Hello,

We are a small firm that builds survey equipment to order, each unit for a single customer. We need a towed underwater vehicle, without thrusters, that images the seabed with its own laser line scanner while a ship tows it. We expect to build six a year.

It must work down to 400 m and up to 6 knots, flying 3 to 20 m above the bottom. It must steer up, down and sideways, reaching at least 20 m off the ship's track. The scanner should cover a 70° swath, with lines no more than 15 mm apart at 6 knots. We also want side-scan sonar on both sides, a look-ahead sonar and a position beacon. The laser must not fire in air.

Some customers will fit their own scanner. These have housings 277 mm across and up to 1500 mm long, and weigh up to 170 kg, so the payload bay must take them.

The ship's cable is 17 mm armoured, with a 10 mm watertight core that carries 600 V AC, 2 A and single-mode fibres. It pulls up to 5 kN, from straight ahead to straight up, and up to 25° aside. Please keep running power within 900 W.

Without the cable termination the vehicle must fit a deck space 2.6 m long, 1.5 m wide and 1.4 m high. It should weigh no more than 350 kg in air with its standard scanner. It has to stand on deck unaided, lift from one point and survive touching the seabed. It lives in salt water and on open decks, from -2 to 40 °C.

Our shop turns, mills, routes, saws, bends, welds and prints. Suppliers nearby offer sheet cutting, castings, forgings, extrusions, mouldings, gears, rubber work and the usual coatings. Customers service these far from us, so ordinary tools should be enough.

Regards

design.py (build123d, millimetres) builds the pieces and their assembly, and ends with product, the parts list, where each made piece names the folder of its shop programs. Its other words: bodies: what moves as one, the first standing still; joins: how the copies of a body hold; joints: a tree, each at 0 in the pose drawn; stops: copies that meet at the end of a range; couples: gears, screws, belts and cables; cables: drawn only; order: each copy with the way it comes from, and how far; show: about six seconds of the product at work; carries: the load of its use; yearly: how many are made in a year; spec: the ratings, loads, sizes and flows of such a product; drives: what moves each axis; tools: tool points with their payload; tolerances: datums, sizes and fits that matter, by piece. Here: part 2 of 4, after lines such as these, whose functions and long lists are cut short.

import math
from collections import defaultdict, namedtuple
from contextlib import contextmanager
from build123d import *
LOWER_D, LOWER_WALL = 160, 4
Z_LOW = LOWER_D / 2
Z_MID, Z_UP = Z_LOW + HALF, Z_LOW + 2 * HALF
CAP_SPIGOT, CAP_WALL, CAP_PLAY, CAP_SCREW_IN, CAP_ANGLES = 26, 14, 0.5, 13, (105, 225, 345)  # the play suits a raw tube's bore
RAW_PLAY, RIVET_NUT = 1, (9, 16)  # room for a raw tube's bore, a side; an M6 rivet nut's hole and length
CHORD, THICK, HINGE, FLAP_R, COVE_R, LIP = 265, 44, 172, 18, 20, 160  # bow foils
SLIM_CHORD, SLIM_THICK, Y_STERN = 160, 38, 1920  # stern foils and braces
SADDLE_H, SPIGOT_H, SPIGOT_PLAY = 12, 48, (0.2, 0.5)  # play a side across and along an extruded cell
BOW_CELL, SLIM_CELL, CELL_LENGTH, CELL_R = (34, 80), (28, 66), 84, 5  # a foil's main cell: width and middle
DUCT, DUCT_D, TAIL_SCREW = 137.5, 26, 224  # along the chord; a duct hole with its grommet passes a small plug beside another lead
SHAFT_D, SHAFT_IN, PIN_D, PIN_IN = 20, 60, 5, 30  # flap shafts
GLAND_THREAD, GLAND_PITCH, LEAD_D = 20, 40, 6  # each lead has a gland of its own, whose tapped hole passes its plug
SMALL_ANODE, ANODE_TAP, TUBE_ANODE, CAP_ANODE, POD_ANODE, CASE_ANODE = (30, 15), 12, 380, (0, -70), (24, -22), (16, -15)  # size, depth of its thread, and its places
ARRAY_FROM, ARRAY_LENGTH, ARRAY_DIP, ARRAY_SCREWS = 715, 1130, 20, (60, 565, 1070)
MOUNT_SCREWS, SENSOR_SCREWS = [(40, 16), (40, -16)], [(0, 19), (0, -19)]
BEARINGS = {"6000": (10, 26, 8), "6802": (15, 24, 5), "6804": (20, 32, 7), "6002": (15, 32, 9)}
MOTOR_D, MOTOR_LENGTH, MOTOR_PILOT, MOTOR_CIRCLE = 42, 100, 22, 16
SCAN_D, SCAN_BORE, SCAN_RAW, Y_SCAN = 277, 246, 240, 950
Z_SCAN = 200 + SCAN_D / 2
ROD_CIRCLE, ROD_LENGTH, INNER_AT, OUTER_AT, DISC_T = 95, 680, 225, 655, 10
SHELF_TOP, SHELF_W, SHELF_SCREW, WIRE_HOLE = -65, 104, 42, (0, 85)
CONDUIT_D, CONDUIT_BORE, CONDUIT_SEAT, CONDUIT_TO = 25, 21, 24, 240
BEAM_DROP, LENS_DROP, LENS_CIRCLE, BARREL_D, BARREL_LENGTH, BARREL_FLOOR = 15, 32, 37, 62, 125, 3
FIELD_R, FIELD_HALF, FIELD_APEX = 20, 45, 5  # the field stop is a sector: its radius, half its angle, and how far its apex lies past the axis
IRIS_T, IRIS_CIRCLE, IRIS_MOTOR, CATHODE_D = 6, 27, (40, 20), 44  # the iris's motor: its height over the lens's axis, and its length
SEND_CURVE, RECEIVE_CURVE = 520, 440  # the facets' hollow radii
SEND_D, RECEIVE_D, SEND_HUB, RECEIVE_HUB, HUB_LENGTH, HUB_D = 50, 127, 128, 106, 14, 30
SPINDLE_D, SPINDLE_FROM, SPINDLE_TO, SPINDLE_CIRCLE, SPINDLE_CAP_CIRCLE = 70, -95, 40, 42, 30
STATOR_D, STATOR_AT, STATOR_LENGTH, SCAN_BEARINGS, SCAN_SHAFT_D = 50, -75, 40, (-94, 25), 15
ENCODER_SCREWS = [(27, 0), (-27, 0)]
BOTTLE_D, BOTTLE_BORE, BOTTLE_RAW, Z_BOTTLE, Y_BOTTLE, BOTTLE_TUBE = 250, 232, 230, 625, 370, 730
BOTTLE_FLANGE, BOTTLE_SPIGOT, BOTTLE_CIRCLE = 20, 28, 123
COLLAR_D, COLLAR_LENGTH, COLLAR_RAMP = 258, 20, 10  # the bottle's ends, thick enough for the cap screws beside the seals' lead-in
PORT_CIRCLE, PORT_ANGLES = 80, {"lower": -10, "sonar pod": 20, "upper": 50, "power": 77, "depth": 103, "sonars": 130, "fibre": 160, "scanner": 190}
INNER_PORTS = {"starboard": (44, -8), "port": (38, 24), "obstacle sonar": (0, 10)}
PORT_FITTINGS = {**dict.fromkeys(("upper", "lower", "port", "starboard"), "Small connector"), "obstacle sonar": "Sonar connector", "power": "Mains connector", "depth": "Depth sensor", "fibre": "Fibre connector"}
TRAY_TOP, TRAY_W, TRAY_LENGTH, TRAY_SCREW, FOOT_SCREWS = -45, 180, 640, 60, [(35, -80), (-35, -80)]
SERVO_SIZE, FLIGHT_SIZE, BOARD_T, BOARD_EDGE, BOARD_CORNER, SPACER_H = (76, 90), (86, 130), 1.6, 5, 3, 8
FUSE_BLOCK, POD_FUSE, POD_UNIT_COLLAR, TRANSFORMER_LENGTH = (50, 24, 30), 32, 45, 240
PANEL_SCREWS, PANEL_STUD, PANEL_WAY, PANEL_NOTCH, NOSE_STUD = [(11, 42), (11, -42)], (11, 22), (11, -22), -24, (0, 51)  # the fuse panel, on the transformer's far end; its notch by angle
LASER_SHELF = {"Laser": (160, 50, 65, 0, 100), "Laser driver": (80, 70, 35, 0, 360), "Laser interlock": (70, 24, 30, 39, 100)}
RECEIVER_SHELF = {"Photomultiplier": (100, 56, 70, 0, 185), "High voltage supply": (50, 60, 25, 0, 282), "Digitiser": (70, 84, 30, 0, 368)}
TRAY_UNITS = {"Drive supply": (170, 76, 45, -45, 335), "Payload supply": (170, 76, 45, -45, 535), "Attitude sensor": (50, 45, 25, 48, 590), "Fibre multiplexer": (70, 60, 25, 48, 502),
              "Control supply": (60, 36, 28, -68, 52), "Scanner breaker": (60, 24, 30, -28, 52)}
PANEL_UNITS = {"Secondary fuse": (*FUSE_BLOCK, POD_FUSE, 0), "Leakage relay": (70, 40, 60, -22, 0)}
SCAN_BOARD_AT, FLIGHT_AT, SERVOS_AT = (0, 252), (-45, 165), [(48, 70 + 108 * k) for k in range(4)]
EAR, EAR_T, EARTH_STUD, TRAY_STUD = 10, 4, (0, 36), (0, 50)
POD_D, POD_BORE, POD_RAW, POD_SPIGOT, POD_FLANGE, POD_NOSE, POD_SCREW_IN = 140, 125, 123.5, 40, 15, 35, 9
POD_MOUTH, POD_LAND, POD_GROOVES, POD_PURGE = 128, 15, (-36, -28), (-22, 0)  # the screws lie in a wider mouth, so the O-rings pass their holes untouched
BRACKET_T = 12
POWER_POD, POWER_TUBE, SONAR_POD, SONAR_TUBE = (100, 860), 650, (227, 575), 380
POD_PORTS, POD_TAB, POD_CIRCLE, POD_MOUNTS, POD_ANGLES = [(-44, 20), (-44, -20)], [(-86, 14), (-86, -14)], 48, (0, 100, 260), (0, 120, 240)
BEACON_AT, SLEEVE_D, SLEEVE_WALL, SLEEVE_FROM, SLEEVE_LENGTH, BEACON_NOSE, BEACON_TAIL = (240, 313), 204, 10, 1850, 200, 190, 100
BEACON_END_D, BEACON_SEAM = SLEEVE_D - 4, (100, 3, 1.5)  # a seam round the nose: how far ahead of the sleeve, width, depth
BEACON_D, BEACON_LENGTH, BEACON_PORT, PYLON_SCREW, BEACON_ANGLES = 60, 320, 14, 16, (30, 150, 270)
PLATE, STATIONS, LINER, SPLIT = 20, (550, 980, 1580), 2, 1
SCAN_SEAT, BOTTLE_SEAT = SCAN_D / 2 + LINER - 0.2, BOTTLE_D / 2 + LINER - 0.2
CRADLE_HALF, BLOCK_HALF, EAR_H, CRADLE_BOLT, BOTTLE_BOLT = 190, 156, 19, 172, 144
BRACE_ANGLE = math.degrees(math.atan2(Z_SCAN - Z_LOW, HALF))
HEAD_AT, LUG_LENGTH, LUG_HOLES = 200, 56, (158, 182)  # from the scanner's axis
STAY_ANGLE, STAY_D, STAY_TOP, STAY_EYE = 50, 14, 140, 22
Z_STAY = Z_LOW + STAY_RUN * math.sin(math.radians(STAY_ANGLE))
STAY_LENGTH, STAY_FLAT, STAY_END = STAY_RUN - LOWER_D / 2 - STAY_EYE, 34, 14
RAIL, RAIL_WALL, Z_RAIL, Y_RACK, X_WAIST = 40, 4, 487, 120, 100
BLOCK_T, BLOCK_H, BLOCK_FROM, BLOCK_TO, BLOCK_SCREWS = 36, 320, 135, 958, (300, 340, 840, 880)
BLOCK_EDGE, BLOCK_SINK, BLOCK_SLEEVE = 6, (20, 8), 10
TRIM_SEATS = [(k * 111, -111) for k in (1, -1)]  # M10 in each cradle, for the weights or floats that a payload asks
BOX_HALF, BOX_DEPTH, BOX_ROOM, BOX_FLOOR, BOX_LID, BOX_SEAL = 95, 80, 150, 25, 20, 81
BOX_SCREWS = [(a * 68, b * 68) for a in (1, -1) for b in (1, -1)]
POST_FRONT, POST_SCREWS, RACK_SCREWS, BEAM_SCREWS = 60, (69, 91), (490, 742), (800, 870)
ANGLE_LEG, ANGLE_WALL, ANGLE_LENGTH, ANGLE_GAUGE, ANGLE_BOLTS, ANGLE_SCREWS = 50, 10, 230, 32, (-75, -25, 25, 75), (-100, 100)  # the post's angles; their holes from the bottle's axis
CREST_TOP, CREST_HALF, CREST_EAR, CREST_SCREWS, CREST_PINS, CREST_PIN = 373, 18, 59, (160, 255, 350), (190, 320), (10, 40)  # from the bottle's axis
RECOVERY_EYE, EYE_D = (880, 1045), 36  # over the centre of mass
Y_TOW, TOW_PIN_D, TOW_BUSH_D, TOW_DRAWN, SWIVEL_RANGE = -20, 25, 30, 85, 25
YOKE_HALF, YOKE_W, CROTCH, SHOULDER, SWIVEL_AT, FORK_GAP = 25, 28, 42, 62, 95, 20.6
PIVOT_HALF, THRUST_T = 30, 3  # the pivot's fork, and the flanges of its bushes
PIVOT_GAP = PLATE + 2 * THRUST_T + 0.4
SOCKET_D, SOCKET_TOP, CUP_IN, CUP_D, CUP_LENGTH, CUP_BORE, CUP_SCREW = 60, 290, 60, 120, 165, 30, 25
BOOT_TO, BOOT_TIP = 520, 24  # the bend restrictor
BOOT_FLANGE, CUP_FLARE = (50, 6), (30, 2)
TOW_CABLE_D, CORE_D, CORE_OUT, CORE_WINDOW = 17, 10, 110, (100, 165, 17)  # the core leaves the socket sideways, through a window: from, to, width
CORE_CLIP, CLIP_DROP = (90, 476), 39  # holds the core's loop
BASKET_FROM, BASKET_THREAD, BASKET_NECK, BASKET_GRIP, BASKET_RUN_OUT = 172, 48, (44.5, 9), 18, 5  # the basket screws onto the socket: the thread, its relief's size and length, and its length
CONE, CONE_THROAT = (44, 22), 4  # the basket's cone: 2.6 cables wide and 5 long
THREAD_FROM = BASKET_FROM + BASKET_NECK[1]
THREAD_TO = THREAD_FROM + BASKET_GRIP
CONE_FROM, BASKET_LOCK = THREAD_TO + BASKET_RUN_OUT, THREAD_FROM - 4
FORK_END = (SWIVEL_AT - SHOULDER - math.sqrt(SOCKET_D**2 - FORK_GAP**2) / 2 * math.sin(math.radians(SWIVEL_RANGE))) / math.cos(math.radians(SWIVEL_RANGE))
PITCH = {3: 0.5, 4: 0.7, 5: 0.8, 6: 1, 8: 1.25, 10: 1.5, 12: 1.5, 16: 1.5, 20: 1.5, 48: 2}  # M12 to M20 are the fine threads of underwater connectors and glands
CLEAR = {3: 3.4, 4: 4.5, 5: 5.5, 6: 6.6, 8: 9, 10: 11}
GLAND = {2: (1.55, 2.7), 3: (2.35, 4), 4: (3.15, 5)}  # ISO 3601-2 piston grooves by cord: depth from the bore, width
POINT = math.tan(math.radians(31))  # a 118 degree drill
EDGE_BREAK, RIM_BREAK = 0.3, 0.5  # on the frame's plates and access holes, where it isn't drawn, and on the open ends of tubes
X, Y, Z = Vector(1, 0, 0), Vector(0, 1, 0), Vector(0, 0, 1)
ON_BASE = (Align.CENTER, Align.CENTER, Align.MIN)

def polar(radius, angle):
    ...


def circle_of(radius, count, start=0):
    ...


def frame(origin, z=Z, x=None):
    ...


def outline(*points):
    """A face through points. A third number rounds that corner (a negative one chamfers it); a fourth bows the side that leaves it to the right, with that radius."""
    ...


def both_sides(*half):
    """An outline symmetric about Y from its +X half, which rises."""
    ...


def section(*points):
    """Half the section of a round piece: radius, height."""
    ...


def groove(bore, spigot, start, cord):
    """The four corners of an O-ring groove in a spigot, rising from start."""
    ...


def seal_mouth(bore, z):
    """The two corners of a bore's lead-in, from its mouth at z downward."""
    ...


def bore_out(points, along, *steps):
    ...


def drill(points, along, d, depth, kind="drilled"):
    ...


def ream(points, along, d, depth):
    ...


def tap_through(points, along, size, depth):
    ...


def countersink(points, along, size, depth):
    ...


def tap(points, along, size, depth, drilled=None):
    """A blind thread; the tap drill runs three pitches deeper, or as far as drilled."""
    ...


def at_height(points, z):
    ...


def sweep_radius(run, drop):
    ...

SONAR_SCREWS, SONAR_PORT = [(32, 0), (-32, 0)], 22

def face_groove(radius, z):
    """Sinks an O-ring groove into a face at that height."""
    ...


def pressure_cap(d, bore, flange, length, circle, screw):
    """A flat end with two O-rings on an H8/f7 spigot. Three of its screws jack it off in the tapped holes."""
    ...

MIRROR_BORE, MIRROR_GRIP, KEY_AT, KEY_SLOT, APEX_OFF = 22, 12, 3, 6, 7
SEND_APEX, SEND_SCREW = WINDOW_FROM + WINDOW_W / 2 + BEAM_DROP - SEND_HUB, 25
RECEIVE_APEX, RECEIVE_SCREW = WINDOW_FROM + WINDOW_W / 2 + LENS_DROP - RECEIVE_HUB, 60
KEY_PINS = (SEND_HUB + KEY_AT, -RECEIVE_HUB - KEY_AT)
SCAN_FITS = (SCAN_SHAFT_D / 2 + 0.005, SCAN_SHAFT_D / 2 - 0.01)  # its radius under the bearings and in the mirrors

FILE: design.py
def make_scan_shaft():
    (r, free), low, high = SCAN_FITS, -RECEIVE_HUB - MIRROR_BORE, SEND_HUB + MIRROR_BORE
    with BuildPart() as part:  # both pins lie in one plane, which keeps the facets in step
        revolve(section((0, low), (free, low, -0.5), (free, SCAN_BEARINGS[0] - 2), (r, SCAN_BEARINGS[0] - 1), (r, SCAN_BEARINGS[0] + 9), (9.5, SCAN_BEARINGS[0] + 9), (9.5, SCAN_BEARINGS[1]),
                        (r, SCAN_BEARINGS[1]), (r, SPINDLE_TO + 20), (free, SPINDLE_TO + 21), (free, high, -0.5), (0, high)), Axis.Z)
        for z, way in ((low, Z), (high, -Z)):
            tap([(0, 0, z)], way, 5, MIRROR_GRIP + 1, MIRROR_GRIP + 3)
        ream([(0, r, z) for z in KEY_PINS], -Y, PIN_D, SCAN_SHAFT_D + 1)
    return part.part


def pyramid(d, apex, screw, curve):
    """Four facets at 45 degrees on a round base; z = 0 is the end of the hub, whose slot takes the shaft's pin.
    Each facet is hollow across its slope: a cylinder mirror that turns with the beam, and so cancels the wet window's cylinder lens at every scan angle."""
    head, top, r = MIRROR_BORE + screw - MIRROR_GRIP, apex - APEX_OFF, SCAN_SHAFT_D / 2
    with BuildPart() as part:
        revolve(section((CLEAR[5] / 2, MIRROR_BORE), (r, MIRROR_BORE), (r, 0, -0.5), (HUB_D / 2, 0, -0.5), (HUB_D / 2, HUB_LENGTH), (d / 2, HUB_LENGTH), (d / 2, top), (5, top), (5, head), (CLEAR[5] / 2, head)), Axis.Z)
        with Locations(*[frame(Z * apex + Vector(x, y, 1).normalized() * curve, (x, y, -1), (x, y, 1)) for x, y in circle_of(1, 4)]):
            Cylinder(curve, 2 * d, mode=Mode.SUBTRACT)
        Box(PIN_D + 0.04, HUB_D + 2, KEY_SLOT, align=ON_BASE, mode=Mode.SUBTRACT)
    return part.part


def make_send_mirror():
    return pyramid(SEND_D, SEND_APEX, SEND_SCREW, SEND_CURVE)


def make_receive_mirror():
    return pyramid(RECEIVE_D, RECEIVE_APEX, RECEIVE_SCREW, RECEIVE_CURVE)


SHELF_SCREWS = [(k * SHELF_SCREW, SHELF_TOP - DISC_T / 2) for k in (1, -1)]
LENS_SCREWS = [polar(LENS_CIRCLE, angle) for angle in (90, 205, 335)]  # uneven, so that the field stop goes on one way only


def chassis_disc(d, windows):
    with BuildPart() as part:
        with BuildSketch():
            Circle(d / 2)
            for x, y, size in windows:
                with Locations((x, y)):
                    Circle(size / 2, mode=Mode.SUBTRACT)
        extrude(amount=DISC_T)
        drill(at_height(circle_of(ROD_CIRCLE, 4, 45), DISC_T), -Z, CLEAR[10], DISC_T)
        drill(at_height(SHELF_SCREWS, DISC_T), -Z, CLEAR[5], DISC_T)
    return part.part


def make_inner_chassis_disc():
    with BuildPart() as part:
        add(chassis_disc(SCAN_RAW - 1, [(0, -LENS_DROP, BARREL_D + 0.5), (*WIRE_HOLE, CONDUIT_D + 2)]))
        tap_through([(x, y - LENS_DROP, DISC_T) for x, y in LENS_SCREWS], -Z, 4, DISC_T)
    return part.part


def make_outer_chassis_disc():
    return chassis_disc(SCAN_BORE - 0.8, [(0, 35, 120)])


def board_holes(size):
    return [(a * (size[0] / 2 - BOARD_EDGE), b * (size[1] / 2 - BOARD_EDGE)) for a in (1, -1) for b in (1, -1)]


def ear_holes(length):
    return [(0, k * (length + EAR) / 2) for k in (1, -1)]


def shelf(width, length, end_screw, units, boards=()):
    """z = 0 is its top; it runs along Y from 0."""
    with BuildPart() as part:
        with Locations((0, length / 2, -DISC_T)):
            Box(width, length, DISC_T, align=ON_BASE)
        for y, way in ((0, Y), (length, -Y)):
            tap([(k * end_screw, y, -DISC_T / 2) for k in (1, -1)], way, 5, 12)
        tap_through([(x + a, y + b, 0) for size, _, _, x, y in units.values() for a, b in ear_holes(size)], -Z, 4, DISC_T)
        if boards:
            tap_through([(x + a, y + b, 0) for size, (x, y) in boards for a, b in board_holes(size)], -Z, 3, DISC_T)
    return part.part


SHELF_LENGTH = OUTER_AT - INNER_AT - DISC_T


def make_laser_shelf():
    return shelf(SHELF_W, SHELF_LENGTH, SHELF_SCREW, LASER_SHELF, [(SERVO_SIZE, SCAN_BOARD_AT)])


def make_receiver_shelf():
    return shelf(SHELF_W, SHELF_LENGTH, SHELF_SCREW, RECEIVER_SHELF)


IRIS_SCREWS = circle_of(IRIS_CIRCLE, 3, 30)


def make_lens_barrel():
    """The window in its floor is the field stop. The spot's image lies 17.5 off the axis at 3 m of height and 2.6 at 20 m, and swings 38 degrees each way with the scan."""
    r, (x, y) = BARREL_D / 2, polar(2 * FIELD_R, 90 - FIELD_HALF)
    with BuildPart() as part:
        revolve(section((25.25, -5), (43, -5), (43, 0), (r, 0), (r, BARREL_LENGTH, -1), (0, BARREL_LENGTH), (0, BARREL_LENGTH - BARREL_FLOOR), (23, BARREL_LENGTH - BARREL_FLOOR), (23, 4), (25.25, 4)), Axis.Z)
        with BuildSketch(Plane.XY.offset(BARREL_LENGTH)) as stop:
            add(both_sides((0, -FIELD_APEX), (x, y - FIELD_APEX)))
            Circle(FIELD_R, mode=Mode.INTERSECT)
            fillet(stop.vertices(), 3.5)
        extrude(amount=-BARREL_FLOOR, mode=Mode.SUBTRACT)
        drill(at_height(LENS_SCREWS, -5), Z, CLEAR[4], 5)
        tap(at_height(IRIS_SCREWS, BARREL_LENGTH), -Z, 3, 11)
    return part.part


def make_lens_retainer():
    with BuildPart() as part:
        with BuildSketch():
            Circle(43)
            Circle(22, mode=Mode.SUBTRACT)
        extrude(amount=3)
        drill(at_height(LENS_SCREWS, 3), -Z, CLEAR[4], 3)
    return part.part


def bare_board(size):
    with BuildPart() as part:
        with BuildSketch():
            RectangleRounded(*size, BOARD_CORNER)
            with Locations(*board_holes(size)):
                Circle(1.6, mode=Mode.SUBTRACT)
        extrude(amount=BOARD_T)
    return part.part


def make_servo_board():
    return bare_board(SERVO_SIZE)


def make_flight_board():
    return bare_board(FLIGHT_SIZE)


# ---------------------------------------------------------------- electronics bottle, pods and junction box
PORTS = {use: polar(PORT_CIRCLE, angle) for use, angle in PORT_ANGLES.items()} | INNER_PORTS
TRAY_SCREWS = [(k * TRAY_SCREW, TRAY_TOP - DISC_T / 2) for k in (1, -1)]


def port_size(use):
    return 12 if PORT_FITTINGS.get(use) in ("Small connector", "Sonar connector") else 16


def make_bottle_tube():
    collar, shoulder = BOTTLE_TUBE - COLLAR_LENGTH, BOTTLE_TUBE - BOTTLE_SPIGOT - 2
    end = [(BOTTLE_D / 2, collar - COLLAR_RAMP), (COLLAR_D / 2, collar), (COLLAR_D / 2, BOTTLE_TUBE, -0.5), *seal_mouth(BOTTLE_BORE, BOTTLE_TUBE), (BOTTLE_BORE / 2, shoulder), (BOTTLE_RAW / 2, shoulder)]
    with BuildPart() as part:
        revolve(section(*end, *[(p[0], BOTTLE_TUBE - p[1], *p[2:]) for p in end[::-1]]), Axis.Z)
        for z, way in ((0, Z), (BOTTLE_TUBE, -Z)):
            tap(at_height(circle_of(BOTTLE_CIRCLE, 6), z), way, 5, 12)
    return part.part


def bottle_cap(ports):
    with BuildPart() as part:
        add(pressure_cap(COLLAR_D, BOTTLE_BORE, BOTTLE_FLANGE, BOTTLE_SPIGOT, BOTTLE_CIRCLE, 5))
        for spot, size in ports:
            tap([(*spot, BOTTLE_FLANGE)], -Z, size, size + 4, BOTTLE_FLANGE + BOTTLE_SPIGOT)
    return part.part


def make_bottle_front_cap():
    with BuildPart() as part:
        add(bottle_cap([(spot, port_size(use)) for use, spot in PORTS.items()]))
        tap(at_height(FOOT_SCREWS, -BOTTLE_SPIGOT), Z, 5, 12)
        tap([(*EARTH_STUD, -BOTTLE_SPIGOT)], Z, 4, 12)
    return part.part


def make_bottle_rear_cap():
    with BuildPart() as part:
        add(bottle_cap([((0, 0), 16)]))
        revolve(section((0, -BOTTLE_SPIGOT), (100, -BOTTLE_SPIGOT), (100, -5, 8), (0, -5)), Axis.Z, mode=Mode.SUBTRACT)
        tap([(*CAP_ANODE, BOTTLE_FLANGE)], -Z, 6, ANODE_TAP)
    return part.part


def make_tray():
    with BuildPart() as part:
        add(shelf(TRAY_W, TRAY_LENGTH, TRAY_SCREW, TRAY_UNITS, [(FLIGHT_SIZE, FLIGHT_AT)] + [(SERVO_SIZE, p) for p in SERVOS_AT]))
        tap_through([(*TRAY_STUD, 0)], -Z, 4, DISC_T)
    return part.part


def make_tray_foot():
    with BuildPart() as part:
        with BuildSketch():
            Circle(BOTTLE_RAW / 2 - 0.5)
            split(bisect_by=Plane.XZ.offset(-TRAY_TOP - 10))
        extrude(amount=DISC_T)
        countersink(at_height(TRAY_SCREWS, DISC_T), -Z, 5, DISC_T)
        drill(at_height(FOOT_SCREWS, DISC_T), -Z, CLEAR[5], DISC_T)
    return part.part


def drill_rims(d, wall, length, screw_in, angles):
    for angle in angles:
        drill([(*polar(d / 2, angle), z) for z in (screw_in, length - screw_in)], (*polar(-1, angle), 0), CLEAR[6], wall + 1)


def pod_tube(length):
    r, mouth, seat = POD_D / 2, POD_MOUTH / 2, POD_BORE / 2
    end = [(mouth, 0, -0.5), (mouth, POD_LAND + 1), (seat, POD_LAND + 5), (seat, POD_SPIGOT + 2), (POD_RAW / 2, POD_SPIGOT + 2)]
    with BuildPart() as part:
        revolve(section(*end[::-1], (r, 0), (r, length), *[(p[0], length - p[1], *p[2:]) for p in end]), Axis.Z)
        drill_rims(POD_D, r - mouth, length, POD_SCREW_IN, POD_ANGLES)
    return part.part


def make_power_pod_tube():
    return pod_tube(POWER_TUBE)


def make_sonar_pod_tube():
    return pod_tube(SONAR_TUBE)


def pod_end(crown, floor):
    fit, land = POD_BORE - 0.15, POD_MOUTH - 0.2
    with BuildPart() as part:
        revolve(section(*floor, (fit / 2, -POD_SPIGOT, -1.5), *[corner for start in POD_GROOVES for corner in groove(POD_BORE, fit, start, 3)],
                        (fit / 2, -POD_LAND), (land / 2, -POD_LAND, -1), (land / 2, 0), (POD_D / 2, 0), *crown), Axis.Z)
        for angle in POD_ANGLES:  # blind, and well clear of the ports
            tap([(*polar(land / 2, angle), -POD_SCREW_IN)], (*polar(-1, angle), 0), 6, 12)
    return part.part


def make_pod_nose():
    with BuildPart() as part:
        add(pod_end([(POD_D / 2, POD_NOSE, 28), (0, POD_NOSE)], [(0, 15), (42, 15), (42, -POD_SPIGOT)]))
        tap([(*NOSE_STUD, -POD_SPIGOT)], Z, 4, 12)
    return part.part


def make_pod_cap():
    with BuildPart() as part:
        add(pod_end([(POD_D / 2, POD_FLANGE, -1), (0, POD_FLANGE)], [(0, -POD_SPIGOT)]))
        tap(at_height(POD_PORTS, POD_FLANGE), -Z, 16, 20, POD_FLANGE + POD_SPIGOT)
        tap([(*POD_PURGE, POD_FLANGE)], -Z, 8, 12, POD_FLANGE + POD_SPIGOT)
        tap([(*polar(POD_CIRCLE, angle), POD_FLANGE) for angle in POD_MOUNTS], -Z, 6, 12)
        tap([(*POD_ANODE, POD_FLANGE)], -Z, 6, ANODE_TAP)
        tap([(0, 0, -POD_SPIGOT)], Z, 10, 19)
        tap(at_height([EARTH_STUD] + [(POD_FUSE, y) for _, y in ear_holes(FUSE_BLOCK[0])], -POD_SPIGOT), Z, 4, 12)
    return part.part


def make_fuse_panel():
    """It also steadies the transformer's free end in the tube."""
    r = POD_RAW / 2 - 0.5
    with BuildPart() as part:
        with BuildSketch():
            Circle(r)
            with Locations(polar(r, PANEL_NOTCH)):
                Circle(10, mode=Mode.SUBTRACT)
            with Locations(PANEL_WAY):
                Circle(7, mode=Mode.SUBTRACT)
        extrude(amount=DISC_T)
        drill(at_height(PANEL_SCREWS, DISC_T), -Z, CLEAR[5], DISC_T)
        tap_through(at_height([PANEL_STUD] + [(x + a, y + b) for size, _, _, x, y in PANEL_UNITS.values() for a, b in ear_holes(size)], DISC_T), -Z, 4, DISC_T)
    return part.part


def pod_tab():
    return outline((-50, -40), (-50, 40), (POD_TAB[0][0] - 12, 26, 10), (POD_TAB[0][0] - 12, -26, 10))


def make_pod_bracket():
    with BuildPart() as part:
        with BuildSketch():
            Circle(POD_D / 2)
            add(pod_tab())
            with Locations(*POD_PORTS):
                Circle(13, mode=Mode.SUBTRACT)
            with Locations(POD_PURGE):
                Circle(7.5, mode=Mode.SUBTRACT)
            with Locations(POD_ANODE):
                Circle(SMALL_ANODE[0] / 2 + 4, mode=Mode.SUBTRACT)
        extrude(amount=BRACKET_T)
        countersink([(*polar(POD_CIRCLE, angle), BRACKET_T) for angle in POD_MOUNTS], -Z, 6, BRACKET_T)
        drill(at_height(POD_TAB, BRACKET_T), -Z, CLEAR[8], BRACKET_T)
    return part.part


PINCH_AT, PINCH_HALF = 93, 20


def make_pod_clamp():
    with BuildPart() as part:
        with BuildSketch():
            Circle(POD_D / 2 + 13)
            add(pod_tab())
            with Locations((PINCH_AT - 12, 0)):
                RectangleRounded(44, 2 * PINCH_HALF, 3)
            Circle(POD_D / 2 + 0.05, mode=Mode.SUBTRACT)
            with Locations((PINCH_AT, 0)):
                Rectangle(60, 3, mode=Mode.SUBTRACT)
        extrude(amount=PLATE)
        drill(at_height(POD_TAB, PLATE), -Z, CLEAR[8], PLATE)
        drill([(PINCH_AT, PINCH_HALF, PLATE / 2)], -Y, CLEAR[6], PINCH_HALF - 1)
        tap_through([(PINCH_AT, -PINCH_HALF, PLATE / 2)], Y, 6, PINCH_HALF - 1)
    return part.part


Y_PYLON, SLEEVE_BORE = Y_STERN + SLIM_CELL[1], SLEEVE_D - 2 * SLEEVE_WALL
BEACON_IN = 90  # how far the beacon reaches into the nose


def make_beacon_sleeve():
    with BuildPart() as part:
        Cylinder(SLEEVE_D / 2, SLEEVE_LENGTH, align=ON_BASE)
        Cylinder(SLEEVE_BORE / 2, SLEEVE_LENGTH, align=ON_BASE, mode=Mode.SUBTRACT)
        chamfer(part.edges().filter_by(GeomType.CIRCLE), RIM_BREAK)
        drill_rims(SLEEVE_D, SLEEVE_WALL, SLEEVE_LENGTH, CAP_SCREW_IN, BEACON_ANGLES)
        tap_through([(k * PYLON_SCREW, -SLEEVE_D / 2, Y_PYLON - SLEEVE_FROM) for k in (1, -1)], Y, 8, SLEEVE_WALL + 4)
    return part.part


def beacon_end(length, edge, room):
    r, fit = BEACON_END_D / 2, SLEEVE_BORE / 2 - CAP_PLAY
    with BuildPart() as part:
        revolve(section((BEACON_D / 2 + 0.4, -CAP_SPIGOT), (fit, -CAP_SPIGOT, -1), (fit, 0), (r, 0), (r, length, edge), (BEACON_PORT / 2, length), (BEACON_PORT / 2, room), (BEACON_D / 2 + 0.4, room)), Axis.Z)
        for angle in BEACON_ANGLES:
            tap([(*polar(fit, angle), -CAP_SCREW_IN)], (*polar(-1, angle), 0), 6, 17)
    return part.part


def make_beacon_nose():
    at, width, depth = BEACON_SEAM
    with BuildPart() as part:
        add(beacon_end(BEACON_NOSE, 75, BEACON_IN))
        add(ring(BEACON_END_D - 2 * depth, SLEEVE_D, width).moved(Pos(0, 0, at)), mode=Mode.SUBTRACT)
    return part.part


def make_beacon_tail():
    return beacon_end(BEACON_TAIL, 55, BEACON_LENGTH - BEACON_IN - SLEEVE_LENGTH + 0.8)


PYLON_FOOT = Z_LOW + SLIM_THICK / 2 - BEACON_AT[1]


def make_beacon_pylon():
    with BuildPart() as part:
        with BuildSketch():
            add(both_sides((42, PYLON_FOOT, 3), (30, PYLON_FOOT / 2 - 50, 60), (50, -SLEEVE_D / 2 + 6, 3), (50, -60)))
            Circle(SLEEVE_D / 2, mode=Mode.SUBTRACT)
        extrude(amount=PLATE)
        for k in (1, -1):
            drill([(k * PYLON_SCREW, PYLON_FOOT, PLATE / 2)], Y, CLEAR[10], -PYLON_FOOT - 90)
    return part.part


def make_junction_box():
    with BuildPart() as part:  # oil-filled
        with BuildSketch():
            RectangleRounded(2 * BOX_HALF, 2 * BOX_HALF, 40)
        extrude(amount=BOX_DEPTH)
        bore_out([(0, 0, BOX_DEPTH)], -Z, (BOX_ROOM / 2, BOX_DEPTH - BOX_FLOOR), (0, BOX_DEPTH - BOX_FLOOR))
        face_groove(BOX_SEAL, BOX_DEPTH)
        tap(at_height(BOX_SCREWS, BOX_DEPTH), -Z, 6, 20)
        tap(at_height(BOX_SCREWS, 0), Z, 8, 23)
        tap(at_height(ear_holes(60), BOX_FLOOR), -Z, 4, 10)
        for x, y in circle_of(1, 4):
            tap_through([(x * BOX_HALF, y * BOX_HALF, BOX_DEPTH / 2)], (-x, -y, 0), 16, BOX_HALF - BOX_ROOM / 2 + 2)
    return part.part


BOX_FILL = (0, -30)


def make_junction_lid():
    with BuildPart() as part:
        with BuildSketch():
            RectangleRounded(2 * BOX_HALF, 2 * BOX_HALF, 40)
        extrude(amount=BOX_LID)
        drill(at_height(BOX_SCREWS, BOX_LID), -Z, CLEAR[6], BOX_LID)
        tap_through([(*BOX_FILL, BOX_LID)], -Z, 12, BOX_LID)
    return part.part


# ---------------------------------------------------------------- cradle and rack: plates across the vehicle, X to port and Y up
LUG_POINTS = [(k * x, y) for k in (1, -1) for x, y in (polar(r, -BRACE_ANGLE) for r in LUG_HOLES)]
BOTTLE_UP = Z_BOTTLE - Z_SCAN
POWER_WAY = math.degrees(math.atan2(POWER_POD[1] - Z_BOTTLE, POWER_POD[0]))
POWER_TAB = [tuple((Pos(POWER_POD[0], POWER_POD[1] - Z_BOTTLE) * Rot(0, 0, POWER_WAY) * Pos(*p)).position)[:2] for p in POD_TAB]


def make_cradle():
    with BuildPart() as part:
        with BuildSketch():
            add(both_sides((65, -SCAN_SEAT - 22, 60), (165, -111, 12), (CRADLE_HALF, -60, 12), (CRADLE_HALF, -SPLIT, 2)))
            Circle(SCAN_SEAT, mode=Mode.SUBTRACT)
        extrude(amount=PLATE)
        tap_through(at_height(LUG_POINTS + TRIM_SEATS, PLATE), -Z, 10, PLATE)
        tap([(k * CRADLE_BOLT, -SPLIT, PLATE / 2) for k in (1, -1)], -Y, 8, 22)
    return part.part


def make_twin_block():
    top = BOTTLE_UP - SPLIT
    with BuildPart() as part:
        with BuildSketch():
            add(both_sides((CRADLE_HALF, SPLIT, 2), (CRADLE_HALF, SPLIT + EAR_H, 2), (BLOCK_HALF, SPLIT + EAR_H, 4), (BLOCK_HALF, top, 2)))
            Circle(SCAN_SEAT, mode=Mode.SUBTRACT)
            with Locations((0, BOTTLE_UP)):
                Circle(BOTTLE_SEAT, mode=Mode.SUBTRACT)
            with Locations((X_WAIST, Z_RAIL - Z_SCAN), (-X_WAIST, Z_RAIL - Z_SCAN)):
                Circle(18, mode=Mode.SUBTRACT)
        extrude(amount=PLATE)
        drill([(k * CRADLE_BOLT, SPLIT + EAR_H, PLATE / 2) for k in (1, -1)], -Y, CLEAR[8], EAR_H)
        tap([(k * BOTTLE_BOLT, top, PLATE / 2) for k in (1, -1)], -Y, 8, 22)
        for k in (1, -1):
            tap([(k * BLOCK_HALF, Z_RAIL - Z_SCAN, PLATE / 2)], -k * X, 10, 24)
        tap_through([(k * STAY_TOP, Z_STAY - Z_SCAN, PLATE) for k in (1, -1)], -Z, 10, PLATE)
        tap_through([(SONAR_POD[0] + x, SONAR_POD[1] + y - Z_SCAN, PLATE) for x, y in POD_TAB], -Z, 8, PLATE)
    return part.part


def clamp_band(seat, half, bolt, ear, crest=None):
    with BuildPart() as part:
        with BuildSketch():
            Circle(seat + 10)
            split(bisect_by=Plane.XZ.offset(-SPLIT), keep=Keep.BOTTOM)
            add(both_sides((half, SPLIT, 2), (half, SPLIT + ear, 2)))
            if crest:
                add(crest)
            Circle(seat, mode=Mode.SUBTRACT)
        extrude(amount=PLATE)
        drill([(k * bolt, SPLIT + ear, PLATE / 2) for k in (1, -1)], -Y, CLEAR[8], ear)
    return part.part


def make_scanner_band():
    return clamp_band(SCAN_SEAT, CRADLE_HALF, CRADLE_BOLT, EAR_H)


def make_bottle_band():
    """Its crest carries the power pod, and is a trestle that holds the keel beam upright when the recovery line leads aside."""
    foot, ear = BOTTLE_BOLT - 11, SPLIT + CREST_EAR
    crest = outline((BOTTLE_BOLT, ear - 10), (BOTTLE_BOLT, ear), (foot, ear, 5), (94, 157, 8), (CREST_HALF, 186, 20), (CREST_HALF, CREST_TOP, 8), (-CREST_HALF, CREST_TOP, 8),
                    (-foot, ear, 5), (-BOTTLE_BOLT, ear), (-BOTTLE_BOLT, ear - 10))
    with BuildPart() as part:
        add(clamp_band(BOTTLE_SEAT, BLOCK_HALF, BOTTLE_BOLT, CREST_EAR, crest))
        extrude(outline((-CREST_HALF, 151, 8), (-CREST_HALF, 315, 6), (-92, 114, 6)), PLATE, mode=Mode.SUBTRACT)  # the power pod's cables pass here
        tap_through(at_height(POWER_TAB, PLATE), -Z, 8, PLATE)
        drill([(0, y, PLATE) for y in CREST_SCREWS], -Z, CLEAR[10], PLATE)
        ream([(0, y, PLATE) for y in CREST_PINS], -Z, CREST_PIN[0], PLATE + 1)
    return part.part


LINER_ARC = 176


def liner(seat):
    with BuildPart() as part:
        revolve(Rot(0, 0, 90 - LINER_ARC / 2) * section((seat - LINER, 0), (seat, 0), (seat, PLATE), (seat - LINER, PLATE)), Axis.Z, LINER_ARC)
    return part.part


def make_scanner_liner():
    return liner(SCAN_SEAT)


def make_bottle_liner():
    return liner(BOTTLE_SEAT)


RAIL_BOLTS, RAIL_END = (Y_RACK + PLATE / 2, *STATIONS[:2]), STATIONS[1] + PLATE / 2
RAIL_FROM = Y_RACK - 8


def make_rail():
    with BuildPart() as part:
        with BuildSketch(Plane.XZ.offset(-RAIL_END)):
            RectangleRounded(RAIL, RAIL, RAIL_WALL + 1)
            RectangleRounded(RAIL - 2 * RAIL_WALL, RAIL - 2 * RAIL_WALL, 1, mode=Mode.SUBTRACT)
        extrude(amount=RAIL_END - RAIL_FROM)
        chamfer([edge for end in part.faces().filter_by(Plane.XZ) for edge in end.outer_wire().edges()], RIM_BREAK)
        drill([(-RAIL / 2, y, 0) for y in RAIL_BOLTS], X, CLEAR[10], RAIL_WALL + 1)
        drill([(RAIL / 2, y, 0) for y in RAIL_BOLTS], -X, 17, RAIL_WALL + 1)
        drill([(RAIL / 2, y, 0) for y in BLOCK_SCREWS], -X, RIVET_NUT[0], RAIL_WALL + 1)
    return part.part


def make_stay():
    """Along X from 0, its ends hammered flat and thin along Y."""
    length, r = STAY_LENGTH + 2 * STAY_END, STAY_D / 2
    with BuildPart() as part:
        with BuildSketch(Plane.YZ.offset(STAY_FLAT + 1.2 * STAY_D)):
            Circle(r)
        extrude(amount=length - 2 * (STAY_FLAT + 1.2 * STAY_D))
        for end, way in ((0, 1), (length, -1)):
            with BuildSketch(Plane.YZ.offset(end + way * STAY_FLAT)) as flat:
                SlotOverall(1.96 * STAY_D, 0.4 * STAY_D, rotation=90)
            with BuildSketch(Plane.YZ.offset(end + way * (STAY_FLAT + 1.2 * STAY_D))):
                Circle(r)
            loft()
            extrude(flat.sketch, -way * STAY_FLAT)
        drill([(x, r, 0) for x in (STAY_END, length - STAY_END)], -Y, CLEAR[10], STAY_D)
    return part.part


ANODE_AT = [(k * 112, Z_RAIL + 42) for k in (1, -1)]
ANGLE_SEATS = [(k * (PLATE / 2 + ANGLE_GAUGE), Z_BOTTLE + z) for k in (1, -1) for z in ANGLE_SCREWS]


def make_rack():
    with BuildPart() as part:
        with BuildSketch():
            add(both_sides((BLOCK_HALF, Z_RAIL - 25, 4), (BLOCK_HALF, Z_RAIL + 30, 10), (100, 590, 40), (100, 715, 30), (30, 765, 15)))
            with Locations((52, Z_BOTTLE), (-52, Z_BOTTLE)):
                SlotOverall(100, 54, rotation=90, mode=Mode.SUBTRACT)
        extrude(amount=PLATE)
        drill([(x, Z_BOTTLE + y, PLATE) for x, y in BOX_SCREWS], -Z, CLEAR[8], PLATE)
        tap_through(at_height(ANODE_AT + ANGLE_SEATS + [(0, z) for z in RACK_SCREWS], PLATE), -Z, 10, PLATE)
        for k in (1, -1):
            tap([(k * BLOCK_HALF, Z_RAIL, PLATE / 2)], -k * X, 10, 24)
    return part.part


def make_payload_block():
    """X runs aft, Y up from the rail."""
    h = BLOCK_H / 2
    with BuildPart() as part:
        extrude(outline((BLOCK_TO, -h, 12), (BLOCK_TO, h, 12), (325, h, 60), (BLOCK_FROM - 12, 22, 45), (235, -h, 40)), BLOCK_T)
        fillet(part.edges().group_by(Axis.Z)[-1], BLOCK_EDGE)
        bore_out([(y, 0, BLOCK_T) for y in BLOCK_SCREWS], -Z, (BLOCK_SINK[0] / 2, BLOCK_SINK[1]), (0, BLOCK_SINK[1]))
        drill([(y, 0, 0) for y in BLOCK_SCREWS], Z, CLEAR[BLOCK_SLEEVE], BLOCK_T - BLOCK_SINK[1])
    return part.part


# ---------------------------------------------------------------- tow post and joint: the plates lie along the vehicle, X aft and Y up
POST_TOP = Z_UP - THICK / 2

def make_tow_post():
    back, chin = Y_TOW + YOKE_W, Z_MID - YOKE_W  # the yoke's bridge meets these two faces, upright and level
    with BuildPart() as part:
        with BuildSketch():
            add(outline((POST_FRONT, 512, 10), (POST_FRONT, 468, 3), (Y_RACK, 468, 3), (Y_RACK, POST_TOP - 60, 60), (104, POST_TOP, 2), (POST_FRONT - 4, POST_TOP, 2), (POST_FRONT, POST_TOP - 60, 60), (POST_FRONT, 712, 40),
                        (back, Z_MID + 66, 6), (back, chin, -4), (Y_TOW - 66, chin, 3), (Y_TOW - 66, chin - 22, 10)))
            with Locations((Y_TOW, Z_MID)):
                Circle(CROTCH - 4)
        extrude(amount=PLATE)
        drill([(Y_TOW, Z_MID, PLATE)], -Z, TOW_BUSH_D, PLATE, "bored")
        tap([(y, POST_TOP, PLATE / 2) for y in POST_SCREWS], -Y, 8, 24)
        drill([(Y_RACK, z, PLATE / 2) for z in (*RACK_SCREWS, *BEAM_SCREWS)], -X, CLEAR[10], Y_RACK - POST_FRONT)
        drill([(Y_RACK - ANGLE_GAUGE, Z_BOTTLE + z, PLATE) for z in ANGLE_BOLTS], -Z, CLEAR[10], PLATE)
        tap_through([(*CORE_CLIP, PLATE)], -Z, 5, PLATE)
    return part.part


def make_post_angle():
    """One on each side of the tow post takes the yaw of a cable that pulls aside into the rack. Its X leg lies on the rack, its Y leg on the post."""
    with BuildPart() as part:
        extrude(outline((0, 0), (ANGLE_LEG, 0), (ANGLE_LEG, ANGLE_WALL), (ANGLE_WALL, ANGLE_WALL), (ANGLE_WALL, ANGLE_LEG), (0, ANGLE_LEG)), ANGLE_LENGTH / 2, both=True)
        drill([(ANGLE_GAUGE, 0, z) for z in ANGLE_SCREWS], Y, CLEAR[10], ANGLE_WALL)
        drill([(0, ANGLE_GAUGE, z) for z in ANGLE_BOLTS], X, CLEAR[10], ANGLE_WALL)
    return part.part


def make_keel_beam():
    """Runs from the tow post to both bottle bands, and carries the recovery eye between them."""
    fore, aft, foot, (_, eye) = STATIONS[0] - PLATE / 2, STATIONS[1] - PLATE / 2, Z_BOTTLE + 133, RECOVERY_EYE
    with BuildPart() as part:
        with BuildSketch():
            add(outline((Y_RACK, 770, 3), (450, 985, 25), (480, foot, 10), (fore, foot, 2), (fore, eye - 35, 10), (aft - 60, eye - 35, 30), (aft - 40, foot, 10), (aft, foot, 2), (aft, eye + 45, 55),
                        (430, eye + 45, 100), (Y_RACK, 905, 3)))
            with Locations(RECOVERY_EYE):
                Circle(EYE_D / 2, mode=Mode.SUBTRACT)
        extrude(amount=PLATE)
        tap([(Y_RACK, z, PLATE / 2) for z in BEAM_SCREWS], X, 10, 23)
        for face in (fore, aft):
            tap([(face, Z_BOTTLE + y, PLATE / 2) for y in CREST_SCREWS], -X, 10, 23)
            ream([(face, Z_BOTTLE + y, PLATE / 2) for y in CREST_PINS], -X, CREST_PIN[0], CREST_PIN[1] - PLATE + 2)
    return part.part


def make_tow_yoke():
    """A fork about X at the origin, and a tongue about Y above it."""
    with BuildPart() as part:
        extrude(Plane.YZ * both_sides((YOKE_W, -YOKE_W, YOKE_W), (YOKE_W, SHOULDER)), PIVOT_HALF, both=True)
        with Locations((0, 0, -YOKE_W)):
            Box(PIVOT_GAP, 3 * YOKE_W, YOKE_W + CROTCH, align=ON_BASE, mode=Mode.SUBTRACT)
        extrude(Plane.XZ * both_sides((YOKE_HALF, SHOULDER), (YOKE_HALF, SWIVEL_AT + YOKE_HALF, YOKE_HALF)), PLATE / 2, both=True)
        ream([(PIVOT_HALF, 0, 0)], -X, TOW_PIN_D, 2 * PIVOT_HALF)
        drill([(0, PLATE / 2, SWIVEL_AT)], -Y, TOW_BUSH_D, PLATE, "bored")
    return part.part


FORK_TOP = 32


def make_tow_socket():
    """The fork under the armour basket. The watertight core runs on unbroken, so the socket floods and holds nothing live. The swivel pin lies along Y."""
    r, way, neck, spigot, (low, high, width) = SOCKET_D / 2, CORE_D / 2 + 1, BASKET_NECK[0] / 2, BASKET_THREAD / 2, CORE_WINDOW
    with BuildPart() as part:
        revolve(section((0, -FORK_END), (r, -FORK_END), (r, BASKET_FROM, -0.5), (neck, BASKET_FROM), (neck, THREAD_FROM), (spigot, THREAD_FROM), (spigot, THREAD_TO, -1.5),
                        (way, THREAD_TO), (way, high - width / 2), (0, high - width / 2 - way * POINT)), Axis.Z)
        with Locations(*[(0, y, -FORK_END) for y in (0, YOKE_HALF + FORK_GAP / 2, -YOKE_HALF - FORK_GAP / 2)]):
            Box(SOCKET_D, FORK_GAP, FORK_END + FORK_TOP, align=ON_BASE, mode=Mode.SUBTRACT)
        ream([(0, YOKE_HALF, 0)], -Y, TOW_PIN_D, 2 * YOKE_HALF)
        with BuildSketch(Plane.YZ.offset(r)):
            with Locations((0, (low + high) / 2)):
                SlotOverall(high - low, width, rotation=90)
        extrude(amount=-r - way - 1, mode=Mode.SUBTRACT)
    return part.part


def make_armour_basket():
    """The armour is broomed and potted in its cone, which narrows toward the cable, so that the pull wedges the wires tight. Two set screws behind the socket's thread keep it from unscrewing."""
    r, major, core, (wide, throat) = SOCKET_D / 2, BASKET_THREAD / 2, (BASKET_THREAD - PITCH[BASKET_THREAD]) / 2, CONE
    with BuildPart() as part:
        revolve(section((major + 0.25, BASKET_FROM, -0.5), (r, BASKET_FROM, -0.5), (r, SOCKET_TOP, -2), (throat / 2, SOCKET_TOP, -1), (throat / 2, SOCKET_TOP - CONE_THROAT), (wide / 2, CONE_FROM),
                        (core, CONE_FROM), (core, THREAD_TO + 2), (major, THREAD_TO + 2), (major, THREAD_FROM), (major + 0.25, THREAD_FROM)), Axis.Z)
        for k in (1, -1):
            tap_through([(0, k * r, BASKET_LOCK)], -k * Y, 5, r - major)
    return part.part


def clevis_pin(half):
    r, grip = TOW_PIN_D / 2 - 0.03, 2 * half + 0.5
    with BuildPart() as part:  # M16 for a locked nut
        revolve(section((0, -grip - 27), (8, -grip - 27, -1.5), (8, -grip - 3.5), (6.5, -grip - 3.5), (6.5, -grip), (r, -grip, -1), (r, 0), (18, 0), (18, 9, -1), (0, 9)), Axis.Z)
        with Locations((20, 0, 0), (-20, 0, 0)):
            Box(10, 40, 9, align=ON_BASE, mode=Mode.SUBTRACT)
    return part.part


def make_tow_pin():
    return clevis_pin(PIVOT_HALF)


def make_swivel_pin():
    return clevis_pin(YOKE_HALF)


def make_pivot_bush():
    r, bore, end = TOW_BUSH_D / 2 + 0.045, TOW_PIN_D / 2 + 0.08, 0.2 - PLATE / 2
    with BuildPart() as part:  # one from each side of the post; the flanges take the tilt and thrust of a cable that pulls 25 degrees aside, at 13 MPa
        revolve(section((bore, end), (r, end, -0.5), (r, 0), (YOKE_W, 0), (YOKE_W, THRUST_T, -0.5), (bore, THRUST_T, -0.5)), Axis.Z)
    return part.part


def make_tow_bush():
    r, bore = TOW_BUSH_D / 2 + 0.045, TOW_PIN_D / 2 + 0.08
    with BuildPart() as part:  # keeps stainless off stainless; captive between the fork's cheeks
        revolve(section((bore, 0, -0.5), (r, 0, -0.5), (r, PLATE, -0.5), (bore, PLATE, -0.5)), Axis.Z)
    return part.part


def make_strain_relief_cup():
    r, bore, floor = SOCKET_D / 2 + 0.1, CUP_BORE / 2, CUP_IN + BOOT_FLANGE[1]
    with BuildPart() as part:  # holds the bend restrictor by its flange, and flares where that leaves it
        revolve(section((r, 0, -1), (CUP_D / 2, 0, 6), (CUP_D / 2, 72, 50), (20, 145, 40), (19, CUP_LENGTH), (bore + CUP_FLARE[1], CUP_LENGTH, 0, sweep_radius(*CUP_FLARE)), (bore, CUP_LENGTH - CUP_FLARE[0]), (bore, floor), (r, floor)), Axis.Z)
        for k in (1, -1):
            tap_through([(k * CUP_D / 2, 0, CUP_SCREW)], -k * X, 8, CUP_D / 2 - 28)
    return part.part


# ---------------------------------------------------------------- bought parts
HEADS = {3: (5.5, 2.5), 4: (7, 3), 5: (8.5, 4), 6: (10, 5), 8: (13, 6), 10: (16, 8)}  # ISO 4762 head and key
LOCKED = "Cap screw with thread lock"
SCREW_KINDS = {"Cap screw": "ISO4762", LOCKED: "ISO4762", "Earth screw": "ISO4762", "Countersunk screw": "ISO10642", "Button screw": "ISO7380", "Set screw": "ISO4026"}


def round_part(*points):
    with BuildPart() as part:
        revolve(section(*points), Axis.Z)
    return part.part


def ring(bore, outside, height):
    return round_part((bore / 2, 0), (outside / 2, 0), (outside / 2, height), (bore / 2, height))


def make_screw(kind, d, length):
    r, (head, key) = d / 2, HEADS[d]
    crown, top, key = {"ISO4762": ([(r, 0), (head / 2, 0), (head / 2, d, -0.08 * d)], d, key), "ISO10642": ([(r, -0.62 * d), (1.12 * d, 0)], 0, 0.66 * d),
                       "ISO7380": ([(r, 0), (0.875 * d, 0), (0.875 * d, 0.1 * d, 0, d), (0.42 * d, 0.55 * d)], 0.55 * d, 0.66 * d)}.get(SCREW_KINDS[kind], ([(r, 0)], 0, r))
    with BuildPart() as part:
        revolve(section((0, -length), (r, -length, -min(0.12 * d, 0.6)), *crown, (0, top)), Axis.Z)
        with BuildSketch(Plane.XY.offset(top)):
            RegularPolygon(key / 2, 6, major_radius=False)
        extrude(amount=-0.44 * d, mode=Mode.SUBTRACT)
    return part.part


def make_nut(d, flats, height, locked=0):
    with BuildPart() as part:
        with BuildSketch():
            RegularPolygon(flats / 2, 6, major_radius=False)
        extrude(amount=height)
        if locked:
            revolve(section((0, height), (0.47 * flats, height), (0.4 * flats, locked), (0, locked)), Axis.Z)
        drill([(0, 0, 0)], Z, d, locked or height)
    return part.part


def make_rod(d, length):
    return round_part((0, 0), (d / 2, 0, -0.6), (d / 2, length, -0.6), (0, length))


def make_spring_pin(d, length):
    return round_part((0.3 * d, 0), (d / 2, 0, -0.5), (d / 2, length, -0.5), (0.3 * d, length))


def make_rivet_nut():
    return round_part((3, -RIVET_NUT[1]), (RIVET_NUT[0] / 2, -RIVET_NUT[1], -0.5), (RIVET_NUT[0] / 2, -0.2), (3, -0.2))


def make_grommet():
    bore, r, end = DUCT_D / 2 - 1, DUCT_D / 2 + 0.2, -SADDLE_H - LOWER_WALL
    return round_part((bore, end, -0.4), (r, end, -0.5), (r, 0), (bore, 0, 1))


def make_cable_tie(member, cable_r, apart):
    """A band round a member at the origin and a cable toward +Y."""
    lean = math.degrees(math.asin((member - cable_r) / apart))
    with BuildPart() as part:
        with BuildSketch():
            for grow, mode in ((1.5, Mode.ADD), (0, Mode.SUBTRACT)):
                Circle(member + grow, mode=mode)
                with Locations((0, apart)):
                    Circle(cable_r + grow, mode=mode)
                x, y = polar(cable_r + grow, lean)
                add(both_sides(polar(member + grow, lean), (x, apart + y)), mode=mode)
        extrude(amount=3.8, both=True)
    return part.part


def make_cable_clip():
    """Its leg lies on z = 0, with the screw at the origin and the cable along X."""
    with BuildPart() as part:
        with Locations((0, 3 - CLIP_DROP / 2, 0)):
            Box(12, CLIP_DROP + 6, 1.5, align=ON_BASE)
        with Locations((0, -CLIP_DROP, 7)):
            Cylinder(7.5, 12, rotation=(0, 90, 0))
            Cylinder(5.1, 12, rotation=(0, 90, 0), mode=Mode.SUBTRACT)
        drill([(0, 0, 1.5)], -Z, CLEAR[5], 1.5)
    return part.part


def make_potting():
    top, (wide, throat) = SOCKET_TOP - CONE_THROAT, CONE
    return round_part((TOW_CABLE_D / 2, CONE_FROM), (wide / 2 - 0.02, CONE_FROM), (throat / 2 - 0.02, top), (TOW_CABLE_D / 2, top))


def make_bend_restrictor():
    """z = 0 is the socket's top."""
    bore, r, (flange, thick) = TOW_CABLE_D / 2 + 0.1, CUP_BORE / 2 - 0.1, BOOT_FLANGE
    return round_part((bore, 0), (flange / 2, 0), (flange / 2, thick), (r, thick), (r, CUP_LENGTH - CUP_IN), (BOOT_TIP / 2, BOOT_TO - SOCKET_TOP), (bore, BOOT_TO - SOCKET_TOP))


def make_studding():
    return round_part((0, -ROD_LENGTH), (5, -ROD_LENGTH, -0.6), (5, 0), (0, 0))


def make_bearing_ring(code, inner):
    bore, outside, width = BEARINGS[code]
    race = bore + 0.32 * (outside - bore)
    return ring(bore, race, width) if inner else ring(race + 0.6, outside, width)


def make_o_ring(bore, cord):
    with BuildPart() as part:
        Torus((bore + cord) / 2, cord / 2)
    return part.part


def make_cap_o_ring(bore):
    """Stretched 2.5% onto its groove's root, so that no ring within tolerance hangs loose."""
    return make_o_ring(bore - 2 * GLAND[4][0] - 0.7, 4)


def make_lip_seal():
    return round_part((9.9, 0.5), (11.5, 0.5), (11.8, 3.5), (13.8, 3.5), (13.8, 0), (15, 0), (15, 5), (10.6, 5))


def make_gear_motor():
    with BuildPart() as part:
        revolve(section((4.1, -2), (MOTOR_PILOT / 2 - 0.02, -2), (MOTOR_PILOT / 2 - 0.02, 0), (MOTOR_D / 2, 0, -0.5), (MOTOR_D / 2, 32), (MOTOR_D / 2 - 1, 33), (MOTOR_D / 2, 34), (MOTOR_D / 2, MOTOR_LENGTH, -1.5), (0, MOTOR_LENGTH), (0, 12.2), (4.1, 12.2)), Axis.Z)
        drill(at_height(circle_of(MOTOR_CIRCLE, 3, 90), 0), Z, 3, 8)
    return part.part


def make_gear_motor_shaft():
    with BuildPart() as part:
        revolve(section((0, -17), (4, -17, -0.5), (4, 12), (0, 12)), Axis.Z)
        with Locations((6.5, 0, -17), (-6.5, 0, -17)):
            Box(10, 10, 8, align=ON_BASE, mode=Mode.SUBTRACT)
    return part.part


def make_angle_sensor():
    with BuildPart() as part:
        with BuildSketch():
            SlotOverall(2 * SENSOR_SCREWS[0][1] + 12, 12, rotation=90)
        extrude(amount=EAR_T)
        Cylinder(13, 12, align=ON_BASE)
        drill(at_height(SENSOR_SCREWS, EAR_T), -Z, CLEAR[4], EAR_T)
    return part.part


PLUG_LENGTH = {12: 38, 16: 55}


def port_fitting(thread, flats, *body, bore=0, length=None):
    """Screws into a port below z = 0, with a hexagon and a round body above."""
    with BuildPart() as part:
        with BuildSketch():
            RegularPolygon(flats / 2, 6, major_radius=False)
        extrude(amount=6)
        revolve(section((0, -(length or thread)), (thread / 2, -(length or thread), -0.6), (thread / 2, 6), *body), Axis.Z)
        if bore:
            drill([(0, 0, -length)], Z, bore, 60)
    return part.part


def make_connector(thread):
    """A keyed bulkhead socket with its plug and locking sleeve."""
    r, tip = 0.7 * thread, PLUG_LENGTH[thread]
    return port_fitting(thread, 1.25 * thread, (thread / 2, 9), (r, 9, -0.6), (r, 0.6 * tip, -1), (0.55 * thread, 0.6 * tip), (0.4 * thread, tip), (0, tip))


def make_compensator(d, height, length):
    return port_fitting(12, 17, (d / 2, 6, -1), (d / 2, height, 5), (0, height), length=length)


def make_purge_plug():
    return port_fitting(16, 22, (0, 6))


def make_depth_sensor():
    return port_fitting(16, 22, (10, 6), (10, 26, -2), (2, 26), (2, 20), (0, 20))


def make_sealing_plug():
    with BuildPart() as part:
        revolve(section((0, -8), (4, -8, -0.6), (4, 0), (6, 0), (6, 4, -0.5), (0, 4)), Axis.Z)
        with BuildSketch(Plane.XY.offset(4)):
            RegularPolygon(2, 6, major_radius=False)
        extrude(amount=-4, mode=Mode.SUBTRACT)
    return part.part


def make_gland(thread, flats, height, bore, length):
    return port_fitting(thread, flats, (flats / 2, 6), (flats / 2, height, flats / 8), (0, height), bore=bore, length=length)


def make_cable_gland():
    with BuildPart() as part:
        add(make_gland(GLAND_THREAD, 24, 22, LEAD_D + 0.2, 8))
        drill([(0, 0, -8)], Z, 14, 14)
    return part.part


def make_unit(length, width, height, fins=0, eye=None):
    """A cased unit with a screw ear at each end; eye is the height and size of a window in its -Y end."""
    with BuildPart() as part:
        with BuildSketch():
            RectangleRounded(width, length, 3)
        extrude(amount=height)
        Box(20, length + 2 * EAR, EAR_T, align=ON_BASE)
        drill(at_height(ear_holes(length), EAR_T), -Z, CLEAR[4], EAR_T)
        if fins:
            with Locations(*[(k * (12 + 7 * n), 0, height - 8) for k in (1, -1) for n in range(fins)]):
                Box(4, length, 8, align=ON_BASE, mode=Mode.SUBTRACT)
        if eye:
            drill([(0, -length / 2, eye[0])], Y, eye[1], 3)
    return part.part


def make_pod_unit(length):
    """A potted unit on a central M10 stud."""
    return round_part((0, -16), (5, -16, -0.6), (5, 0), (15, 0), (15, POD_UNIT_COLLAR), (57, POD_UNIT_COLLAR, 4), (57, POD_UNIT_COLLAR + length, 4), (0, POD_UNIT_COLLAR + length))


TRANSFORMER_END = POD_UNIT_COLLAR + TRANSFORMER_LENGTH


def make_transformer():
    with BuildPart() as part:
        add(make_pod_unit(TRANSFORMER_LENGTH))
        drill(at_height(PANEL_SCREWS, TRANSFORMER_END), -Z, 5, 12)
    return part.part


def make_encoder():
    with BuildPart() as part:
        with BuildSketch():
            SlotOverall(2 * ENCODER_SCREWS[0][0] + 10, 10)
        extrude(amount=EAR_T)
        Cylinder(21, 18, align=ON_BASE)
        bore_out([(0, 0, 0)], Z, (13.3, 15), (8, 15), (8, 18), (0, 18))
        drill(at_height(ENCODER_SCREWS, EAR_T), -Z, CLEAR[4], EAR_T)
    return part.part


def make_circlip():
    with BuildPart() as part:
        add(ring(27.5, 33.7, 1.2))
        with Locations((15, 0, 0)):
            Box(10, 3, 4, mode=Mode.SUBTRACT)
    return part.part


def make_lens():
    return round_part((0, 0), (25, 0), (25, 7), (0, 7))


def make_iris():
    """Its edge cuts off the backscatter from above the seabed, whatever the scan angle; without power it shuts."""
    with BuildPart() as part:
        with BuildSketch():
            Circle(BARREL_D / 2)
            with Locations((0, BARREL_D / 2 + 6)):
                RectangleRounded(24, 24, 3)
            Circle(FIELD_R, mode=Mode.SUBTRACT)
        extrude(amount=IRIS_T)
        with Locations((0, IRIS_MOTOR[0], -IRIS_MOTOR[1])):
            Cylinder(7.5, IRIS_MOTOR[1], align=ON_BASE)
        drill(at_height(IRIS_SCREWS, IRIS_T), -Z, CLEAR[3], IRIS_T)
    return part.part


def make_obstacle_sonar():
    with BuildPart() as part:
        extrude(Plane.YZ.offset(6) * both_sides((55, 0, 16), (55, 74, 45)), 85, both=True)
        fillet(part.edges().filter_by(Plane.YZ).group_by(Axis.X)[0] + part.edges().filter_by(Plane.YZ).group_by(Axis.X)[-1], 14)
        Cylinder(9, 24, align=(Align.CENTER, Align.CENTER, Align.MAX))
        drill(at_height(SONAR_SCREWS, 0), Z, 8, 18)
    return part.part


ARRAY_W, ARRAY_T, ARRAY_SINK = 44, 22, 9


def make_side_scan_array():
    with BuildPart() as part:
        extrude(Plane.YZ * outline((0, -4), (ARRAY_LENGTH, -4), (ARRAY_LENGTH - 35, ARRAY_T, 30), (35, ARRAY_T, 30)), ARRAY_W / 2, both=True)
        with Locations((0, 0, -LOWER_D / 2)):
            Cylinder(LOWER_D / 2, 3 * ARRAY_LENGTH, rotation=(90, 0, 0), mode=Mode.SUBTRACT)
        bore_out([(0, y, ARRAY_T) for y in ARRAY_SCREWS], -Z, (6.5, ARRAY_SINK), (3.8, ARRAY_SINK), (3.8, ARRAY_T + 2), (0, ARRAY_T + 2))
    return part.part


ALTIMETER_SCREWS = [(20, 0), (-20, 0)]


def make_altimeter():
    """Hangs from its plate; Y is up."""
    with BuildPart() as part:
        with Locations((0, -25, 0)):
            Box(60, 85, 8, align=ON_BASE)
        with Locations((0, -90, 30)):
            Cylinder(25, 130, rotation=(90, 0, 0))
        drill(at_height(ALTIMETER_SCREWS, 8), -Z, CLEAR[6], 8)
    return part.part


def make_beacon():
    return round_part((0, 0), (BEACON_D / 2, 0, -2), (BEACON_D / 2, BEACON_LENGTH, -2), (0, BEACON_LENGTH))


def make_anode():
    return round_part((5.5, 0), (25, 0), (22, PLATE, 4), (5.5, PLATE))


def make_small_anode():
    d, height = SMALL_ANODE
    return round_part((CLEAR[6] / 2, 0), (d / 2, 0), (d / 2 - 2, height, 3), (CLEAR[6] / 2, height))


LUG_T, LUG_TAIL, LOCK_WASHER_T = 0.8, 16, 0.5


def make_earth_lug():
    with BuildPart() as part:
        Cylinder(4, LUG_T, align=ON_BASE)
        with Locations((0, -LUG_TAIL / 2, 0)):
            Box(4, LUG_TAIL, LUG_T, align=ON_BASE)
        with Locations((0, 4 - LUG_TAIL, 2.2)):
            Cylinder(2, 8, rotation=(90, 0, 0))
        drill([(0, 0, LUG_T)], -Z, 4.3, LUG_T)
    return part.part


def make_eye_bolt():
    with BuildPart() as part:
        Cylinder(10, 12, rotation=(90, 0, 0))
        revolve(section((0, -42), (5, -42, -0.6), (5, -7), (0, -7)), Axis.Z)
        drill([(0, 6, 0)], -Y, 10.2, 12)
    return part.part


# ---------------------------------------------------------------- layout: every copy, in the order of assembly
places, bodies, joins, joints, drives, couples, cables, tasks = defaultdict(list), defaultdict(list), [], [], [], [], [], [[]]
HOME = Location()


def point(place, *p):
    return (place * Pos(Vector(*p))).position


def toward(place, way):
    return point(place, way) - place.position


def numbers(v):
    return [round(c, 4) + 0 for c in v]


def put(piece, place, body=None):
    places[piece].append(place)
    name = f"{piece}-{len(places[piece])}"
    if body:
        bodies[body].append(name)
    return name


def step(names, way=None, travel=60, **more):
    tasks[-1].append({"put": names, **({"from": numbers(way), "travel": travel} if way and tasks[-1] else {}), **more})
